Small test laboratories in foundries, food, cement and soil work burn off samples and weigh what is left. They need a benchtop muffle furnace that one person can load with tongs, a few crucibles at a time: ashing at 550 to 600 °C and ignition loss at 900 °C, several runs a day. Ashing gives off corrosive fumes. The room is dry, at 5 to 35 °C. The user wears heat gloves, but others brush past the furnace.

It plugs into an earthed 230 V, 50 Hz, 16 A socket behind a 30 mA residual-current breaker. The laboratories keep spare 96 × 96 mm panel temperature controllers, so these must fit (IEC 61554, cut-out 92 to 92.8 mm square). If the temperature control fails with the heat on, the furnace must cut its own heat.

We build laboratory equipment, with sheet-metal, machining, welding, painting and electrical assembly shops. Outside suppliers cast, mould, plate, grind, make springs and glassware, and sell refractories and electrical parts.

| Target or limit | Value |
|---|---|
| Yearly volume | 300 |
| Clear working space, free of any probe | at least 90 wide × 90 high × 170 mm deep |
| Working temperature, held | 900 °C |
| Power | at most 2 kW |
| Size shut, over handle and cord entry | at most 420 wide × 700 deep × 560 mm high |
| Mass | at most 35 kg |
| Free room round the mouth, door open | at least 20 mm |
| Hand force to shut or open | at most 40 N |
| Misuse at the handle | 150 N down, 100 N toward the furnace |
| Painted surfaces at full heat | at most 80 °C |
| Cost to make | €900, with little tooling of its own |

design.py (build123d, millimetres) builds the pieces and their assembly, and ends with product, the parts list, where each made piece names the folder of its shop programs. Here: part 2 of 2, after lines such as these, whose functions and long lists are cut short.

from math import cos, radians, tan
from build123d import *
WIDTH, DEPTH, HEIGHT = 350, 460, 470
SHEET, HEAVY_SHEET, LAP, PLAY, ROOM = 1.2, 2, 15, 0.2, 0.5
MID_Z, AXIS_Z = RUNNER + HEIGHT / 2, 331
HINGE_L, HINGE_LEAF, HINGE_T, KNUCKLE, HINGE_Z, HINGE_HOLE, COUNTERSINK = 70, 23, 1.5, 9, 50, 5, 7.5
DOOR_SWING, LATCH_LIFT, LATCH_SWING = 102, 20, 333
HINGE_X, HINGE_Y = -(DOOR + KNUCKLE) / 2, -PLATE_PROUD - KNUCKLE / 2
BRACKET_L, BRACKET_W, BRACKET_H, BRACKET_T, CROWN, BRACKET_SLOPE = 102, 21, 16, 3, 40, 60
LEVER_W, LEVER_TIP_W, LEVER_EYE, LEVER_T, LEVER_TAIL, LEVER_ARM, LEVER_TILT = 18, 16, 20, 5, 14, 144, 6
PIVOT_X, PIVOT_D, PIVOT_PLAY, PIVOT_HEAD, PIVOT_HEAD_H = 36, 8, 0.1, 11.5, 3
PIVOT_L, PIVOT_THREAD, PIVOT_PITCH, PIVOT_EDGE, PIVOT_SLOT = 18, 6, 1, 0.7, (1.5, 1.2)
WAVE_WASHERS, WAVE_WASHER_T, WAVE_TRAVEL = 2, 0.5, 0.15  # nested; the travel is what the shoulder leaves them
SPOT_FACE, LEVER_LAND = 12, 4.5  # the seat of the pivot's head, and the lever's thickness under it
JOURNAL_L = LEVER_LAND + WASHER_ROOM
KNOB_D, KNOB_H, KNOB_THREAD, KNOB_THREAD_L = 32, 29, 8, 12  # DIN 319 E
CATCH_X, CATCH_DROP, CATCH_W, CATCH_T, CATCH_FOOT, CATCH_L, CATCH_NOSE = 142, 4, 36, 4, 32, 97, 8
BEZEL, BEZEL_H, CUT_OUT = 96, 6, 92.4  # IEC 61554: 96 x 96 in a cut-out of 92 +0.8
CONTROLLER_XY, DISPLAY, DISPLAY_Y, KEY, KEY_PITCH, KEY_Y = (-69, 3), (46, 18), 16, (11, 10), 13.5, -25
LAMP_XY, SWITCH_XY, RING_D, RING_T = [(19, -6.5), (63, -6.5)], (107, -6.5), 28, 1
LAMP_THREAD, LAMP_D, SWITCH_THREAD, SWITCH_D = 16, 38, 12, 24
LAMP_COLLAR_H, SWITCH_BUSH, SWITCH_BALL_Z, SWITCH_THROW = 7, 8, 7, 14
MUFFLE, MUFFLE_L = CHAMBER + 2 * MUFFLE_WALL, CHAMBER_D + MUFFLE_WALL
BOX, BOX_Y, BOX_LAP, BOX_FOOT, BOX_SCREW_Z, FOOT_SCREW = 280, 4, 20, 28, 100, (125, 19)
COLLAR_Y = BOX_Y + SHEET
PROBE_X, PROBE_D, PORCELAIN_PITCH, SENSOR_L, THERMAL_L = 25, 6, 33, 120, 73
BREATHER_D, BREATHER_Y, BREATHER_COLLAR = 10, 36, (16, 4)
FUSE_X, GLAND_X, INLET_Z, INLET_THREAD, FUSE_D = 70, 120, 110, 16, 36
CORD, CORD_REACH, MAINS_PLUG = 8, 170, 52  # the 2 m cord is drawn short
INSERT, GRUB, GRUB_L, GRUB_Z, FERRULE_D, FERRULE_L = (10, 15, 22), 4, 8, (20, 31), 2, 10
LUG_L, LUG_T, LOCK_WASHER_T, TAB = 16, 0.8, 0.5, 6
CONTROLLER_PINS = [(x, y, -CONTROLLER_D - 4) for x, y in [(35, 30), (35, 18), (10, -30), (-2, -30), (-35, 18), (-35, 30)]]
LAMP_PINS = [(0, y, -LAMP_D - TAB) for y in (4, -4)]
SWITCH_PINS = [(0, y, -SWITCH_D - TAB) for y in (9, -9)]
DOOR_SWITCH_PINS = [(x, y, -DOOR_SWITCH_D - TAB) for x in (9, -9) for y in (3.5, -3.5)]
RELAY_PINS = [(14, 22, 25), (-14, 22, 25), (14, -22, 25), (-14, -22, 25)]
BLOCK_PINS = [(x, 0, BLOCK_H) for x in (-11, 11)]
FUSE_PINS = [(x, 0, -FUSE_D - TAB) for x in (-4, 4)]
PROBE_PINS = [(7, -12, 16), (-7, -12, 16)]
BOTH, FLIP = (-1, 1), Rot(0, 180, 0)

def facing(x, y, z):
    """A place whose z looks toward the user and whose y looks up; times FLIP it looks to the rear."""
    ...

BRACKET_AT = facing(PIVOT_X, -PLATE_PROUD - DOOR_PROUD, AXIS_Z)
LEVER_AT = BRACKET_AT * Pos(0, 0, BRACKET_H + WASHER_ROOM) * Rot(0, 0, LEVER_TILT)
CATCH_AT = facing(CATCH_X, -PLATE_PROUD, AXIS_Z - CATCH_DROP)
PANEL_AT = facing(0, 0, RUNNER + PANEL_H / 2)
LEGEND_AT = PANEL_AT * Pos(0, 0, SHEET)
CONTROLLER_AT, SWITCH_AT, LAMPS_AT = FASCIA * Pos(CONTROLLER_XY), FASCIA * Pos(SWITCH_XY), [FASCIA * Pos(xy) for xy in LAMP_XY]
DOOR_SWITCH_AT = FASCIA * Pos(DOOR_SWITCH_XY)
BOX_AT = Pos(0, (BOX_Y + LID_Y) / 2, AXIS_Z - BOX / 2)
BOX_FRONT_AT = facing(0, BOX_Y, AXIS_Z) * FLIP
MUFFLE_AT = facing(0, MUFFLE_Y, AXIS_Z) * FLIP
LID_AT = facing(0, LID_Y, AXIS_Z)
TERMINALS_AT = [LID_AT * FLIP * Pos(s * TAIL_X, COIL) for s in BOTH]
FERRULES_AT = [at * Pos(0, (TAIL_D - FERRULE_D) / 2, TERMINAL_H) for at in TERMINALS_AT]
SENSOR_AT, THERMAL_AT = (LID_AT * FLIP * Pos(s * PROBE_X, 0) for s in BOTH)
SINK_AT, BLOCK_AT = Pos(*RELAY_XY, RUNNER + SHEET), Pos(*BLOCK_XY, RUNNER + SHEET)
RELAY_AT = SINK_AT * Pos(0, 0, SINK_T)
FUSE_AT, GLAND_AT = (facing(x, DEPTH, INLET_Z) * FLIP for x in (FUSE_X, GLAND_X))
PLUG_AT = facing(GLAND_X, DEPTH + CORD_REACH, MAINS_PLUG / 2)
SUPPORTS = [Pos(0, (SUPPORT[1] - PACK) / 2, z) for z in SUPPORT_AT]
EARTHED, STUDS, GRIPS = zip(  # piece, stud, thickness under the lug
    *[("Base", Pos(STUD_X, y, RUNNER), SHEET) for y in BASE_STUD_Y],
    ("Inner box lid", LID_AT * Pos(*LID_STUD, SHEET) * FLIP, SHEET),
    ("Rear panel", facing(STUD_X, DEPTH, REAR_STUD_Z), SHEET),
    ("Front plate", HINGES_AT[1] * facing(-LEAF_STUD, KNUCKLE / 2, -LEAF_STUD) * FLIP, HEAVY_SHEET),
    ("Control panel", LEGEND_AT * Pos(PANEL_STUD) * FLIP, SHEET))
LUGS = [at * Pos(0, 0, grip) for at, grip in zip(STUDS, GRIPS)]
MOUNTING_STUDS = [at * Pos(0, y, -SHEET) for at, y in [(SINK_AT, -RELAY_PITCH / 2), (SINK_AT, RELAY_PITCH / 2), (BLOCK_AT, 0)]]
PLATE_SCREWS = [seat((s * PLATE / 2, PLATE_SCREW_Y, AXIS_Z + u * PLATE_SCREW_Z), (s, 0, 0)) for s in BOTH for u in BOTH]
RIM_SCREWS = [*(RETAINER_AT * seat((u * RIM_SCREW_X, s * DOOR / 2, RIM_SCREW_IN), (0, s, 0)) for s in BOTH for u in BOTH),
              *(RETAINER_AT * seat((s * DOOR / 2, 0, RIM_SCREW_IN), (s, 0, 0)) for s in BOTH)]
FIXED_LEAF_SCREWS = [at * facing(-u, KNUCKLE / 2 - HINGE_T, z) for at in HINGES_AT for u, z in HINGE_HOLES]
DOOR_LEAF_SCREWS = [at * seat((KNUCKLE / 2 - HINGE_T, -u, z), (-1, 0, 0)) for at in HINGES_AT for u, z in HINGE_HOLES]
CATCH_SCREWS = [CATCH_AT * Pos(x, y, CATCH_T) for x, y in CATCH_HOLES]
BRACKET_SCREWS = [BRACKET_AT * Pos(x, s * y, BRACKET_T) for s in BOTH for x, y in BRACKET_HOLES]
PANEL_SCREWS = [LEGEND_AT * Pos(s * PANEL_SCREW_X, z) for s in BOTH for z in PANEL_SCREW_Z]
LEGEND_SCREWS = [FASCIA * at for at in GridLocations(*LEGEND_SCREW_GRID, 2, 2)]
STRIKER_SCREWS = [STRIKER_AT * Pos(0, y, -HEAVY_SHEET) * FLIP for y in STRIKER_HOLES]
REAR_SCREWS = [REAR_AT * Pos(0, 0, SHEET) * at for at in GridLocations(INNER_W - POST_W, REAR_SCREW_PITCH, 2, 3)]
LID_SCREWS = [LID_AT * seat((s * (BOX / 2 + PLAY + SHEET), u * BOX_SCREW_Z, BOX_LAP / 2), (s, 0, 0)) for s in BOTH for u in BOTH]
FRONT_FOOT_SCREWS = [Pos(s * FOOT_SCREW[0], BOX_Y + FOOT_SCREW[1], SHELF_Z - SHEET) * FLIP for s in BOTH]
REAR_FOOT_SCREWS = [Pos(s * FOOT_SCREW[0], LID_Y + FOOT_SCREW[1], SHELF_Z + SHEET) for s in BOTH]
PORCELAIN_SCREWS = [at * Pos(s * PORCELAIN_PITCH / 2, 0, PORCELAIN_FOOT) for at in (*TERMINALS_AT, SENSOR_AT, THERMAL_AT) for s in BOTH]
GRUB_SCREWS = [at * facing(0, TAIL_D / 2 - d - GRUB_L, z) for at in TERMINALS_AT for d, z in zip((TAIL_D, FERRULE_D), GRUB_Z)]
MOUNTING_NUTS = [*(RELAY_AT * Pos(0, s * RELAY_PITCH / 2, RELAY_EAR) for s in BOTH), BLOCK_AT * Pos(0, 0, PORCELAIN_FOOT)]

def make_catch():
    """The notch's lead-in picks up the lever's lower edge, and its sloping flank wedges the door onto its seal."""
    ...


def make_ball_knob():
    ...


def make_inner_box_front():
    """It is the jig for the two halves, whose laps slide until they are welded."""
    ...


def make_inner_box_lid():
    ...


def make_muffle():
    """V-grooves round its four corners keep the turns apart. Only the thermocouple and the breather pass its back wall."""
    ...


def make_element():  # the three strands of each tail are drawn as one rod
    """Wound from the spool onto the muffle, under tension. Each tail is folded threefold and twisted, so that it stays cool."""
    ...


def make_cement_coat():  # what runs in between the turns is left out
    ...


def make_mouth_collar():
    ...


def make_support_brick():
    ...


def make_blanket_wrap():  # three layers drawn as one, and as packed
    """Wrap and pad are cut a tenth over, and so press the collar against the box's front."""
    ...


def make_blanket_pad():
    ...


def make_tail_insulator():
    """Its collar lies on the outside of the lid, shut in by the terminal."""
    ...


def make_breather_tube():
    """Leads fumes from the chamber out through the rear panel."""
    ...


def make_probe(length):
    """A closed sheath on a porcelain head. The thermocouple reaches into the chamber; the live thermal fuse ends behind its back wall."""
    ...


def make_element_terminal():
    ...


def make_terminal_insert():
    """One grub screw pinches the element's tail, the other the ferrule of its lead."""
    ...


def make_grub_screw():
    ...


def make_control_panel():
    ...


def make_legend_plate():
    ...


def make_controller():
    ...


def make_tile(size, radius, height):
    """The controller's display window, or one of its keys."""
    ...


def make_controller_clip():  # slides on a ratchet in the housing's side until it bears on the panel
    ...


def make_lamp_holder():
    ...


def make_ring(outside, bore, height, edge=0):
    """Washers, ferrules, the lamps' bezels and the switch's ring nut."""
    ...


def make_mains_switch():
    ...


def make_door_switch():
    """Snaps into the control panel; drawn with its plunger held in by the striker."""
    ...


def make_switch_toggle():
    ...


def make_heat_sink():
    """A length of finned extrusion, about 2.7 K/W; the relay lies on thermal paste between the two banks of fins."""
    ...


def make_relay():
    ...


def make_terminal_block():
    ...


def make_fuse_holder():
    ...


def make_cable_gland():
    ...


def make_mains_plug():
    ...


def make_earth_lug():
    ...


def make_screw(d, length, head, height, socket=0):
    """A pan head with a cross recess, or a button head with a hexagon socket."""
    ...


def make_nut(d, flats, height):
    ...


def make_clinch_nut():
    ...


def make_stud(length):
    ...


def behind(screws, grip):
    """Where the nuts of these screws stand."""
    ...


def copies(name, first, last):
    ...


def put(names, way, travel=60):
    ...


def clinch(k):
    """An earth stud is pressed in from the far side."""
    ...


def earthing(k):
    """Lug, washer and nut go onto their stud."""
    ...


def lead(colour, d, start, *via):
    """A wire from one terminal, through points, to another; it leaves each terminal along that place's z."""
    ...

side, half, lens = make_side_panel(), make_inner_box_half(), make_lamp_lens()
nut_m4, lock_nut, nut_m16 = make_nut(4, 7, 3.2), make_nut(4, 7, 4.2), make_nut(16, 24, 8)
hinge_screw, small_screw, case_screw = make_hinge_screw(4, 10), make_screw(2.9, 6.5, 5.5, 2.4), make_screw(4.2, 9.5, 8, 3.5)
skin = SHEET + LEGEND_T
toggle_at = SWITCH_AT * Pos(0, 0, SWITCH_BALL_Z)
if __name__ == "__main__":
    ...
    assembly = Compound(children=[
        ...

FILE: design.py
        *[LEVER_AT * FLIP * Pos(0, 0, k * WAVE_WASHER_T) * make_ring(16, 8.4, WAVE_WASHER_T) for k in range(WAVE_WASHERS)],  # Wave washer
        BRACKET_AT * Pos(0, 0, BRACKET_H - BRACKET_T) * FLIP * make_nut(PIVOT_THREAD, 10, 6),  # Pivot nut-1
        LEVER_AT * Pos(LEVER_ARM, 0, LEVER_T) * make_ball_knob(),  # Ball knob-1
        LEVER_AT * Pos(LEVER_ARM, 0) * FLIP * make_screw(8, 16, 14, 4.4, 5),  # Knob screw-1
        CATCH_AT * make_catch(),  # Catch-1
        *[BOX_AT * at * half for at in (Pos(), Pos(0, 0, BOX) * FLIP)],  # Inner box half
        BOX_FRONT_AT * make_inner_box_front(),  # Inner box front-1
        LID_AT * make_inner_box_lid(),  # Inner box lid-1

        facing(0, COLLAR_Y, AXIS_Z) * FLIP * make_mouth_collar(),  # Mouth collar-1
        MUFFLE_AT * make_muffle(),  # Muffle-1
        MUFFLE_AT * make_element(),  # Element-1
        MUFFLE_AT * make_cement_coat(),  # Cement coat-1
        MUFFLE_AT * make_blanket_wrap(),  # Blanket wrap-1
        MUFFLE_AT * Pos(0, 0, MUFFLE_L) * make_blanket_pad(),  # Blanket pad-1
        *[MUFFLE_AT * at * make_support_brick() for at in SUPPORTS],  # Support brick
        LID_AT * Pos(0, BREATHER_Y, SHEET) * FLIP * make_breather_tube(),  # Breather tube-1
        SENSOR_AT * make_probe(SENSOR_L),  # Thermocouple-1
        *[at * make_tail_insulator() for at in TERMINALS_AT],  # Tail insulator
        *[at * make_element_terminal() for at in TERMINALS_AT],  # Element terminal
        *[at * make_terminal_insert() for at in TERMINALS_AT],  # Terminal insert
        *[at * FLIP * make_ring(FERRULE_D, 1.7, FERRULE_L) for at in FERRULES_AT],  # Ferrule
        *[at * make_grub_screw() for at in GRUB_SCREWS],  # Grub screw
        THERMAL_AT * make_probe(THERMAL_L),  # Thermal fuse-1
        PANEL_AT * make_control_panel(),  # Control panel-1
        LEGEND_AT * make_legend_plate(),  # Legend plate-1
        CONTROLLER_AT * make_controller(),  # Controller-1
        CONTROLLER_AT * Pos(0, DISPLAY_Y, BEZEL_H) * make_tile(DISPLAY, 0.5, 0.4),  # Controller display-1
        *[CONTROLLER_AT * Pos(0, KEY_Y, BEZEL_H) * at * make_tile(KEY, 2, 0.8) for at in GridLocations(KEY_PITCH, 0, 4, 1)],  # Controller key
        *[CONTROLLER_AT * Pos(0, 0, -skin) * Rot(0, 0, turn) * make_controller_clip() for turn in (0, 180)],  # Controller clip
        *[at * make_lamp_holder() for at in LAMPS_AT],  # Lamp holder
        *[at * Pos(0, 0, RING_T) * make_ring(20, LAMP_THREAD, LAMP_COLLAR_H, 1) for at in LAMPS_AT],  # Lamp bezel
        LAMPS_AT[0] * Pos(0, 0, RING_T) * lens,  # Green lamp lens-1
        LAMPS_AT[1] * Pos(0, 0, RING_T) * lens,  # Red lamp lens-1
        SWITCH_AT * make_mains_switch(),  # Mains switch-1
        toggle_at * Rot(-SWITCH_THROW, 0, 0) * make_switch_toggle(),  # Switch toggle-1
        SWITCH_AT * make_ring(RING_D, SWITCH_THREAD + PLAY, RING_T),  # Dress washer-1
        SWITCH_AT * Pos(0, 0, RING_T) * make_ring(18, SWITCH_THREAD, 3, 0.8),  # Ring nut-1
        DOOR_SWITCH_AT * make_door_switch(),  # Door switch-1
        SINK_AT * make_heat_sink(),  # Heat sink-1
        RELAY_AT * make_relay(),  # Relay-1
        BLOCK_AT * make_terminal_block(),  # Terminal block-1
        FUSE_AT * make_fuse_holder(),  # Fuse holder-1
        GLAND_AT * make_cable_gland(),  # Cable gland-1
        PLUG_AT * make_mains_plug(),  # Mains plug-1
        *[at * make_stud(10) for at in STUDS],  # Earth stud
        *[at * make_earth_lug() for at in LUGS],  # Earth lug
        *[at * Pos(0, 0, LUG_T) * make_ring(8, 4.3, LOCK_WASHER_T) for at in LUGS],  # Lock washer
        *[at * Pos(0, 0, LUG_T + LOCK_WASHER_T) * nut_m4 for at in LUGS],  # Earth nut
        *[at * make_stud(15) for at in MOUNTING_STUDS],  # Mounting stud
        *[at * nut_m16 for at in behind(LAMPS_AT, skin) + behind([FUSE_AT, GLAND_AT], SHEET)],  # Back nut
        *[at * hinge_screw for at in DOOR_LEAF_SCREWS + FIXED_LEAF_SCREWS],  # Hinge screw
        *[at * lock_nut for at in behind(DOOR_LEAF_SCREWS + FIXED_LEAF_SCREWS, HINGE_T + HEAVY_SHEET)],  # Hinge nut
        *[at * make_screw(4, 12, 7.6, 2.2, 2.5) for at in CATCH_SCREWS],  # Catch screw

        *[at * lock_nut for at in behind(CATCH_SCREWS, CATCH_T + HEAVY_SHEET) + MOUNTING_NUTS],  # Nut M4
        *[at * make_screw(3, 10, 5.6, 2.4) for at in BRACKET_SCREWS],  # Bracket screw
        *[at * make_nut(3, 5.5, 3.7) for at in behind(BRACKET_SCREWS, BRACKET_T + HEAVY_SHEET)],  # Bracket nut
        *[at * small_screw for at in RIM_SCREWS + LEGEND_SCREWS + STRIKER_SCREWS],  # Small screw
        *[at * make_screw(3.5, 9.5, 6.6, 2.9) for at in PLATE_SCREWS + LID_SCREWS],  # Edge screw
        *[at * make_screw(3.5, 13, 6.6, 2.9) for at in PORCELAIN_SCREWS],  # Block screw
        *[at * case_screw for at in PANEL_SCREWS + REAR_SCREWS],  # Case screw
        *[at * make_screw(5, 10, 9.5, 2.75, 3) for at in FRONT_FOOT_SCREWS + REAR_FOOT_SCREWS],  # Box screw
        *[at * make_clinch_nut() for at in behind(FRONT_FOOT_SCREWS + REAR_FOOT_SCREWS, 2 * SHEET)],  # Clinch nut
    ])

    # Terminals
    supply_l, supply_n, drive_plus, drive_minus, input_plus, input_minus = (CONTROLLER_AT * Pos(p) * FLIP for p in CONTROLLER_PINS)
    green_l, green_n, red_l, red_n = (at * Pos(p) * FLIP for at in LAMPS_AT for p in LAMP_PINS)
    switch_out, switch_in = (SWITCH_AT * Pos(p) * FLIP for p in SWITCH_PINS)
    door_l_out, door_l_in, door_n_out, door_n_in = (DOOR_SWITCH_AT * Pos(p) * FLIP for p in DOOR_SWITCH_PINS)
    fuse_in, fuse_out = (FUSE_AT * Pos(p) * FLIP for p in FUSE_PINS)
    relay_in, relay_out, relay_plus, relay_minus = (RELAY_AT * Pos(p) for p in RELAY_PINS)
    block_l, block_n = (BLOCK_AT * Pos(p) for p in BLOCK_PINS)
    element_n, element_l = FERRULES_AT
    sensor_plus, sensor_minus, thermal_out, thermal_in = (at * Pos(p) for at in (SENSOR_AT, THERMAL_AT) for p in PROBE_PINS)
    earth_cord, earth_base, earth_box, earth_rear, earth_plate, earth_panel = (at * Pos(LUG_L - 2, 0, LUG_T) for at in LUGS)
    cord_end = GLAND_AT * Pos(0, 0, -12)
    LIVE, NEUTRAL, EARTH = "brown silicone", "blue silicone", "green-yellow silicone"
    HOT_LIVE, HOT_NEUTRAL = "brown fibre braid", "blue fibre braid"  # nickel-plated copper in glass braid, to 350 C

    BLUE = "#1a5ce0 paint"
    UP, DOWN, LEFT, RIGHT, FRONT, REAR = [0, 0, 1], [0, 0, -1], [-1, 0, 0], [1, 0, 0], [0, -1, 0], [0, 1, 0]
    HINGE = {"bought": "butt hinge 70 x 46", "material": "stainless steel 304", "finish": "stainless steel"}
    CONTROLLER = {"bought": "temperature controller 96 x 96, 230 V 4 W, type K input, 12 V relay drive", "material": "PC V0"}
    TERMINAL = "porcelain screw terminal, 1 pole, two screws, 250 V 25 A, to 300 C"
    LAMP = {"bought": "indicator lamp 16 mm, 230 V 0.5 W", "material": "PC V0"}

    def made(name, material, finish, **more):
        return {name: {"folder": name.lower().replace(" ", "_"), "material": material, "finish": finish, **more}}

    def refractory(name, material, grams):
        return {"bought": name, "material": material, "finish": "#eeeae0 ceramic", "grams": grams}

    def thread(d, pitch, start, end, male=True):
        return [{"male": male, "d": d, "pitch": pitch, "from": [0, 0, start], "to": [0, 0, end]}]

    def all_metal_lock_nut(d, pitch, height):
        return {"bought": f"all-metal lock nut DIN 980 M{d}", "material": "cold-heading steel C10C", "finish": "zinc steel",
                "threads": thread(d, pitch, 0, height, male=False)}

    product = {
        "name": "Benchtop muffle furnace",
        "yearly": 300,
        "pieces": {
            **made("Case", "steel DC01", BLUE), **made("Side panel", "steel DC01", BLUE), **made("Base", "steel DC01", BLUE),
            **made("Runner", "steel DC01", BLUE), **made("Shelf", "steel DC01", BLUE), **made("Rear post", "steel DC01", BLUE),
            **made("Rear panel", "steel DC01", BLUE), **made("Front plate", "structural steel S355", BLUE),
            **made("Door shell", "structural steel S355", BLUE), **made("Control panel", "steel DC01", BLUE),
            **made("Door striker", "structural steel S355", BLUE),
            **made("Brick retainer", "stainless steel 304", "stainless steel"),
            **made("Latch lever", "structural steel S355", "chrome"), **made("Catch", "mild steel S235", "chrome"),
            **made("Pivot bracket", "structural steel S355", "chrome"),
            **made("Pivot screw", "steel C45", "zinc steel", threads=thread(PIVOT_THREAD, PIVOT_PITCH, -JOURNAL_L, -PIVOT_L)),
            **made("Inner box half", "galvanised steel DX51D", "zinc steel"), **made("Inner box front", "galvanised steel DX51D", "zinc steel"),
            **made("Inner box lid", "galvanised steel DX51D", "zinc steel"),
            **made("Legend plate", "aluminium 5052-H32", "#d4d2c8 paint"), **made("Heat sink", "aluminium 6063-T6", "black anodised aluminium"),
            "Element": {"bought": "FeCrAl heating wire (Kanthal A-1) 1.4 mm, 0.94 ohm/m, 31.6 m from the spool, for 230 V 1780 W",
                        "material": "FeCrAl resistance steel 1.4765", "finish": "steel", "grams": 345, "flexible": True},
            "Muffle": refractory("sillimanite muffle 1400 C, 100 x 100 x 230", "ceramic", 2500),
            "Cement coat": refractory("alumina potting cement", "alumina cement", 700),
            "Mouth collar": refractory("ceramic fibre board 1260 C, cut to size", "ceramic fibre board", 550),
            "Blanket wrap": refractory("ceramic fibre blanket 1260 C, 25 thick, strip", "ceramic fibre", 1650),
            "Blanket pad": refractory("ceramic fibre blanket 1260 C, 25 thick, three squares", "ceramic fibre", 730),
            "Support brick": refractory("insulating firebrick grade 23, sawn to size", "ceramic", 410),
            "Door brick": refractory("insulating firebrick slab grade 23, stepped to size", "ceramic", 470),
            "Door packing": refractory("ceramic fibre blanket 1260 C, square 25 thick and strip 13 thick", "ceramic fibre", 125),
            "Door seal": refractory("ceramic fibre felt gasket 1260 C, 5 thick, 10 kPa at most at a fifth squeezed", "ceramic fibre felt", 12),
            "Tail insulator": refractory("alumina lead-through bush 8 x 4 x 75 with collar", "ceramic", 13),
            "Breather tube": refractory("alumina tube 10 x 6 with collar", "ceramic", 40),
            "Thermocouple": refractory("thermocouple type K, 6 x 120, porcelain head", "ceramic", 60),
            "Element terminal": refractory(TERMINAL, "ceramic", 33),
            "Terminal insert": {"bought": TERMINAL, "material": "brass C360", "finish": "nickel", "threads": [
                {"male": False, "d": GRUB, "pitch": 0.7, "from": [0, -INSERT[1] / 2, z], "to": [0, 0, z]} for z in GRUB_Z]},
            "Terminal block": refractory("porcelain terminal block, 2 poles, 250 V 16 A", "ceramic", 30),
            "Thermal fuse": refractory("thermal fuse 1064 C 250 V 15 A, gold link in a closed sheath 6 x 73, porcelain head", "ceramic", 55),
            "Hinge fixed leaf": HINGE, "Hinge door leaf": HINGE,
            "Ball knob": {"bought": "ball knob DIN 319 E, 32 x M8, steel insert", "material": "bakelite", "finish": "black plastic", "grams": 25,
                          "threads": thread(KNOB_THREAD, 1.25, 0, KNOB_THREAD_L, male=False)},
            "Controller": {**CONTROLLER, "finish": "black plastic", "grams": 300},
            "Controller display": {**CONTROLLER, "finish": "#d8000c plastic", "grams": 1},
            "Controller key": {**CONTROLLER, "finish": "#28a8f0 plastic"},
            "Controller clip": {**CONTROLLER, "finish": "black plastic"},
            "Lamp holder": {**LAMP, "finish": "black plastic", "grams": 10, "threads": thread(LAMP_THREAD, 1.5, 0, -LAMP_D)},
            "Lamp bezel": {**LAMP, "finish": "chrome", "grams": 1},
            "Green lamp lens": {**LAMP, "finish": "#08a848 plastic", "grams": 2},
            "Red lamp lens": {**LAMP, "finish": "#b80c1c plastic", "grams": 2},
            "Mains switch": {"bought": "toggle switch 250 V 15 A", "material": "bakelite", "finish": "nickel", "grams": 25,
                             "threads": thread(SWITCH_THREAD, 1, -skin, SWITCH_BUSH)},
            "Switch toggle": {"bought": "toggle switch 250 V 15 A", "material": "brass C360", "finish": "nickel", "grams": 4},
            "Door switch": {"bought": "snap-in door switch, 2 poles closed while pressed, 250 V 10 A, opens within 4 mm, at most 4 N",
                            "material": "PBT-GF30 V0", "finish": "black plastic", "grams": 20},
            "Dress washer": {"bought": "nylon washer 12 x 28 x 1", "material": "PA6", "finish": "black plastic"},
            "Ring nut": {"bought": "ring nut M12 x 1", "material": "brass C360", "finish": "brass",
                         "threads": thread(SWITCH_THREAD, 1, 0, 3, male=False)},
            "Relay": {"bought": "solid-state relay 230 V 25 A, input 3 to 32 V DC", "material": "PBT-GF30 V0", "finish": "black plastic", "grams": 110},
            "Fuse holder": {"bought": "panel fuse holder with fuse 250 V 10 A", "material": "bakelite", "finish": "black plastic", "grams": 18,
                            "threads": thread(INLET_THREAD, 1.5, 0, -FUSE_D)},
            "Mains plug": {"bought": "earthed mains plug 230 V 16 A on cord 3 x 1.5", "material": "PVC", "finish": "black plastic", "grams": 70},
            "Ferrule": {"bought": "wire-end ferrule DIN 46228 A 1.5 x 10, nickel-plated", "material": "copper", "finish": "nickel"},
            "Earth lug": {"bought": "ring terminal M4", "material": "copper", "finish": "tin"},
            "Lock washer": {"bought": "toothed lock washer DIN 6798 M4", "material": "spring steel", "finish": "zinc steel"},
            "Grub screw": {"bought": "ISO4026 M4x8", "finish": "stainless steel"},
            "Cable gland": {"bought": "GLAND M16"}, "Wave washer": {"bought": "DIN137 M8"},
            "Earth stud": {"bought": "STUD M4x10"}, "Mounting stud": {"bought": "STUD M4x15"},
            "Box screw": {"bought": "ISO7380 M5x10", "finish": "zinc steel"}, "Clinch nut": {"bought": "CLINCH M5"},
            "Knob screw": {"bought": "ISO7380 M8x16", "finish": "zinc steel"}, "Catch screw": {"bought": "ISO7380 M4x12", "finish": "zinc steel"},
            "Hinge screw": {"bought": "raised countersunk screw DIN 966 M4 x 10", "material": "cold-heading steel C10C", "finish": "zinc steel",
                            "threads": thread(4, 0.7, -2, -10)},
            "Bracket screw": {"bought": "ISO7045 M3x10"}, "Small screw": {"bought": "TAPPING 2.9x6.5"}, "Edge screw": {"bought": "TAPPING 3.5x9.5"},
            "Block screw": {"bought": "TAPPING 3.5x13"}, "Case screw": {"bought": "TAPPING 4.2x9.5"},
            "Bracket nut": all_metal_lock_nut(3, 0.5, 3.7), "Hinge nut": all_metal_lock_nut(4, 0.7, 4.2), "Nut M4": all_metal_lock_nut(4, 0.7, 4.2),
            "Pivot nut": all_metal_lock_nut(PIVOT_THREAD, PIVOT_PITCH, 6),
            "Earth nut": {"bought": "ISO4032 M4"}, "Back nut": {"bought": "ISO4035 M16x1.5"},
        },
        "bodies": {
            "frame": ["Case-1"],
            "door": ["Door shell-1", "Door brick-1", "Brick retainer-1", "Door seal-1", "Pivot bracket-1", "Pivot screw-1", "Pivot nut-1",
                     "Door packing-1", *copies("Hinge door leaf", 1, 2), *copies("Hinge screw", 1, 6), *copies("Hinge nut", 1, 6),
                     *copies("Bracket screw", 1, 6), *copies("Bracket nut", 1, 6), *copies("Small screw", 1, 6), *copies("Wave washer", 1, 2),
                     "Door striker-1", *copies("Small screw", 11, 12)],
            "lever": ["Latch lever-1", "Ball knob-1", "Knob screw-1"],
            "toggle": ["Switch toggle-1"],
        },
        "joins": [
            # Spot welds through the laps
            *[[a, b, "weld"] for a in copies("Side panel", 1, 2) for b in ("Case-1", "Base-1", "Shelf-1")],
            *[[f"Rear post-{k}", f"Side panel-{k}", "weld"] for k in (1, 2)], ["Shelf-1", "Case-1", "weld"],
            *[[a, "Inner box front-1", "weld"] for a in copies("Inner box half", 1, 2)], ["Inner box half-1", "Inner box half-2", "weld"],
            *[[a, "Base-1", "weld"] for a in copies("Runner", 1, 2)],  # MIG stitches
            # Studs and nuts are clinched: the sheet flows round their ribs and into their groove
            *[[f"Clinch nut-{k}", "Inner box front-1" if k < 3 else "Shelf-1", "press"] for k in range(1, 5)],
            *[[f"Earth stud-{k}", f"{a}-1", "press"] for k, a in enumerate(EARTHED, 1)],
            *[[a, "Base-1", "press"] for a in copies("Mounting stud", 1, 3)],
            ["Door switch-1", "Control panel-1", "press"],  # snapped in
            ["Cement coat-1", "Muffle-1", "glue"], ["Door seal-1", "Brick retainer-1", "glue"],  # refractory cement, no resin
            ["Knob screw-1", "Ball knob-1", "glue"],  # thread locker
        ],
        "joints": [
            {"name": "door", "type": "hinge", "on": "frame", "moves": "door", "at": [HINGE_X, HINGE_Y, AXIS_Z], "axis": DOWN,
             "range": [0, DOOR_SWING], "after": {"latch": LATCH_LIFT}},
            # As latch and seal give, the lever sinks to -4 on the notch's floor; on the open door it turns all round
            {"name": "latch", "type": "hinge", "on": "door", "moves": "lever", "at": LEVER_AT.position, "axis": FRONT,
             "range": [0, LATCH_SWING], "holds_by": ["Wave washer-1", "Latch lever-1"]},
            {"name": "switch", "type": "hinge", "on": "frame", "moves": "toggle", "at": toggle_at.position, "axis": RIGHT,
             "range": [0, 2 * SWITCH_THROW], "holds_by": ["Mains switch-1", "Switch toggle-1"]},
        ],

        "stops": [*[{"joint": "latch", "at": end, "between": ["Latch lever-1", "Catch-1"]} for end in (0, LATCH_SWING)],
                  {"joint": "door", "at": 0, "between": ["Door seal-1", "Mouth collar-1"]},
                  {"joint": "door", "at": DOOR_SWING, "between": ["Door shell-1", "Front plate-1"]}],
        "cables": [  # the harness's ties are left out
            lead("black rubber", CORD, PLUG_AT, (GLAND_X, DEPTH + 45, INLET_Z), (GLAND_X, DEPTH + 25, INLET_Z), cord_end),
            # Live: cord, fuse, switch, door switch, block, relay, thermal fuse, element; neutral: element, door switch, block, cord
            lead(LIVE, 3, cord_end * FLIP, (100, 405, 110), fuse_in),
            lead(LIVE, 3, fuse_out, (100, 385, 150), (150, 345, 110), (100, 200, 80), switch_in),
            lead(LIVE, 3, switch_out, (80, 75, 125), door_l_in),
            lead(LIVE, 3, door_l_out, (70, 200, 100), (20, 380, 85), block_l),
            lead(LIVE, 3, block_l, (-35, 365, 95), relay_in),
            lead(HOT_LIVE, 3, relay_out, (-80, 365, 105), (-45, 410, 220), thermal_in),
            lead(HOT_LIVE, 3, thermal_out, (-70, 400, 350), element_l),
            lead(HOT_NEUTRAL, 3, element_n, (80, 410, 330), (60, 400, 170), (50, 345, 135), (40, 200, 150), door_n_out),
            lead(NEUTRAL, 3, block_n, (30, 365, 100), (30, 200, 130), door_n_in),
            lead(NEUTRAL, 3, cord_end * FLIP, (110, 420, 160), (55, 420, 160), block_n),
            # Lamps and controller
            lead(LIVE, 2, switch_out, (63, 75, 118), green_l), lead(LIVE, 2, green_l, (0, 105, 125), supply_l),
            lead(HOT_LIVE, 2, thermal_out, (-25, 395, 260), (-10, 380, 130), (40, 200, 115), red_l),
            lead(NEUTRAL, 2, door_n_out, (42, 70, 143), (42, 95, 115), (48, 75, 90), red_n),  # the open door cuts this lamp off too
            lead(NEUTRAL, 2, block_n, (38, 370, 75), (35, 200, 70), green_n), lead(NEUTRAL, 2, green_n, (0, 105, 108), supply_n),
            lead("red silicone", 2, drive_plus, (-70, 230, 95), relay_plus), lead("black silicone", 2, drive_minus, (-98, 230, 95), relay_minus),
            # Type K compensating lead
            lead("yellow silicone", 2, sensor_plus, (10, 385, 270), (-105, 385, 140), (-110, 300, 123), input_plus),
            lead("red silicone", 2, sensor_minus, (20, 385, 270), (-98, 380, 140), (-102, 300, 135), input_minus),
            # The cord's earth is its longest core, and has a stud to itself
            lead(EARTH, 3, cord_end * FLIP, (140, 430, 180), (150, 400, 150), earth_cord),
            lead(EARTH, 3, earth_base, (105, 330, 55), (100, 80, 55), earth_panel),
            lead(EARTH, 3, earth_base, (150, 390, 70), (150, 430, 70), earth_rear),
            lead(EARTH, 3, earth_base, (70, 375, 150), (-40, 370, 230), earth_box),
            lead(EARTH, 3, earth_plate, (-143, -4, 360), (-153, 30, 345), (-156, 330, 250), (-110, 360, 241), earth_box),
        ],
        "order": [
            {"put": ["Base-1"]}, clinch(1), clinch(2), put(copies("Mounting stud", 1, 3), DOWN),
            put(copies("Runner", 1, 2), DOWN), put("Side panel-1", LEFT), put("Side panel-2", RIGHT),
            {"group": "shelf", "steps": [{"put": ["Shelf-1"]}, put(copies("Clinch nut", 3, 4), DOWN, 10)]},
            put("@shelf", UP, 350), put(copies("Rear post", 1, 2), REAR), put("Case-1", UP, 480), *earthing(1), *earthing(2),
            {"group": "winding", "steps": [
                {"put": ["Muffle-1"]}, {"put": ["Element-1"], "in_place": "wound"}, {"put": ["Cement coat-1"], "in_place": "poured"},
                put("Blanket wrap-1", FRONT, 260), put(copies("Support brick", 1, 2), DOWN, 90)]},
            {"group": "lid", "steps": [{"put": ["Inner box lid-1"]}, clinch(3), *earthing(3)]},
            {"group": "box front", "steps": [{"put": ["Inner box front-1"]}, put(copies("Clinch nut", 1, 2), UP, 10)]},
            {"group": "hot box", "steps": [
                {"put": ["Inner box half-1"]}, put("Inner box half-2", UP, 300), put("@box front", FRONT),
                put("Mouth collar-1", REAR, 360), put("@winding", REAR, 330), put("Blanket pad-1", REAR, 110),
                put("Breather tube-1", REAR, 110), put("@lid", REAR, 170),
                put(copies("Edge screw", 5, 6), LEFT), put(copies("Edge screw", 7, 8), RIGHT), put(copies("Tail insulator", 1, 2), REAR, 110),
                *[put([f"Element terminal-{k}", f"Terminal insert-{k}"], REAR) for k in (1, 2)], put(["Thermocouple-1", "Thermal fuse-1"], REAR, 260),
                put(copies("Block screw", 1, 8), REAR), put(copies("Ferrule", 1, 2), REAR), put(copies("Grub screw", 1, 4), DOWN, 20)]},
            put("@hot box", REAR, 490),
            {"group": "latch", "steps": [
                {"put": ["Pivot screw-1"]}, put("Latch lever-1", REAR), put("Wave washer-1", REAR), put("Wave washer-2", REAR),
                put("Pivot bracket-1", REAR), put("Pivot nut-1", REAR), put("Knob screw-1", REAR), put("Ball knob-1", FRONT)]},
            {"group": "door", "steps": [
                {"put": ["Door shell-1"]}, put("@latch", FRONT), put(copies("Bracket screw", 1, 6), FRONT), put(copies("Bracket nut", 1, 6), REAR),
                *[put([f"Hinge fixed leaf-{k}", f"Hinge door leaf-{k}"], LEFT) for k in (1, 2)],
                put(copies("Hinge screw", 1, 6), LEFT), put(copies("Hinge nut", 1, 6), RIGHT, 20),
                put("Door packing-1", REAR), put("Door brick-1", REAR), put("Brick retainer-1", REAR), put(copies("Small screw", 1, 2), DOWN),
                put(copies("Small screw", 3, 4), UP), put("Small screw-5", LEFT), put("Small screw-6", RIGHT), put("Door seal-1", REAR)]},
            {"group": "front", "steps": [
                {"put": ["Front plate-1"]}, clinch(5), *earthing(5),
                put("@door", FRONT), put(copies("Hinge screw", 7, 12), FRONT), put(copies("Hinge nut", 7, 12), REAR),
                put("Catch-1", DOWN, 180), put(copies("Catch screw", 1, 2), FRONT, 20), put(copies("Nut M4", 1, 2), REAR)]},
            put("@front", FRONT), put(copies("Edge screw", 1, 2), LEFT), put(copies("Edge screw", 3, 4), RIGHT),
            put(copies("Box screw", 1, 2), DOWN, 20), put(copies("Box screw", 3, 4), UP, 20),
            *[{"put": [name], "path": [[0, 0, 40], [0, 250, 0]]} for name in ("Heat sink-1", "Relay-1", "Terminal block-1")],
            put(copies("Nut M4", 3, 5), UP, 30),
            {"group": "controls", "steps": [
                {"put": ["Control panel-1"]}, clinch(6), *earthing(6), put("Legend plate-1", FRONT), put(copies("Small screw", 7, 10), FRONT),
                put(["Lamp holder-1", "Lamp bezel-1", "Green lamp lens-1"], FRONT), put(["Lamp holder-2", "Lamp bezel-2", "Red lamp lens-1"], FRONT),
                put(copies("Back nut", 1, 2), REAR), {"put": ["Mains switch-1", "Switch toggle-1"], "path": [[0, 14, 0], [0, 20, -4]]},
                *[{"put": [name], "path": [[0, -12, 0], [0, -20, 4]]} for name in ("Dress washer-1", "Ring nut-1")],
                put("Door switch-1", FRONT),
                put(["Controller-1", "Controller display-1", *copies("Controller key", 1, 4)], FRONT, 120),
                put(copies("Controller clip", 1, 2), REAR, 100)]},
            put("@controls", FRONT, 220), put(copies("Case screw", 1, 4), FRONT),
            put("Door striker-1", FRONT), put(copies("Small screw", 11, 12), DOWN),
            {"group": "rear", "steps": [
                {"put": ["Rear panel-1"]}, clinch(4), *earthing(4),
                put(["Fuse holder-1", "Cable gland-1"], REAR), put(copies("Back nut", 3, 4), FRONT)]},
            put("@rear", REAR), put(copies("Case screw", 5, 10), REAR), put("Mains plug-1", UP),
        ],
        "show": [{"move": {"latch": LATCH_LIFT}, "seconds": 0.7}, {"move": {"door": 90}, "seconds": 1.6},
                 {"move": {"door": 0}, "seconds": 1.6}, {"move": {"latch": 0}, "seconds": 0.7},
                 {"move": {"switch": 2 * SWITCH_THROW}, "seconds": 0.4}, {"light": True, "seconds": 1.2}],
        "tolerances": {  # the two lengths that set the wave washers' travel
            "Latch lever": {"datums": [[LEVER_ARM / 2, 0, 0], [0, 0, LEVER_LAND / 2]],
                            "features": [{"at": [(PIVOT_D + SPOT_FACE) / 4, 0, LEVER_LAND], "place": 0.05}]},
            "Pivot screw": {"datums": [[(PIVOT_D + PIVOT_HEAD) / 4, 0, 0], [(PIVOT_D - PIVOT_PLAY) / 2, 0, -JOURNAL_L / 2]],
                            "features": [{"at": [(PIVOT_D + PIVOT_THREAD) / 4, 0, -JOURNAL_L], "place": 0.03}]}},
        "carries": [{"on": ["Muffle-1"], "newtons": 50}],
        "spec": {"volts": 230, "watts": 1800, "ip": 20, "grams": 30000, "hot": {"Element-1": 1100},
                 "loads": [{"on": "Ball knob-1", "newtons": 150, "way": DOWN}, {"on": "Ball knob-1", "newtons": 100, "way": REAR}]},
    }
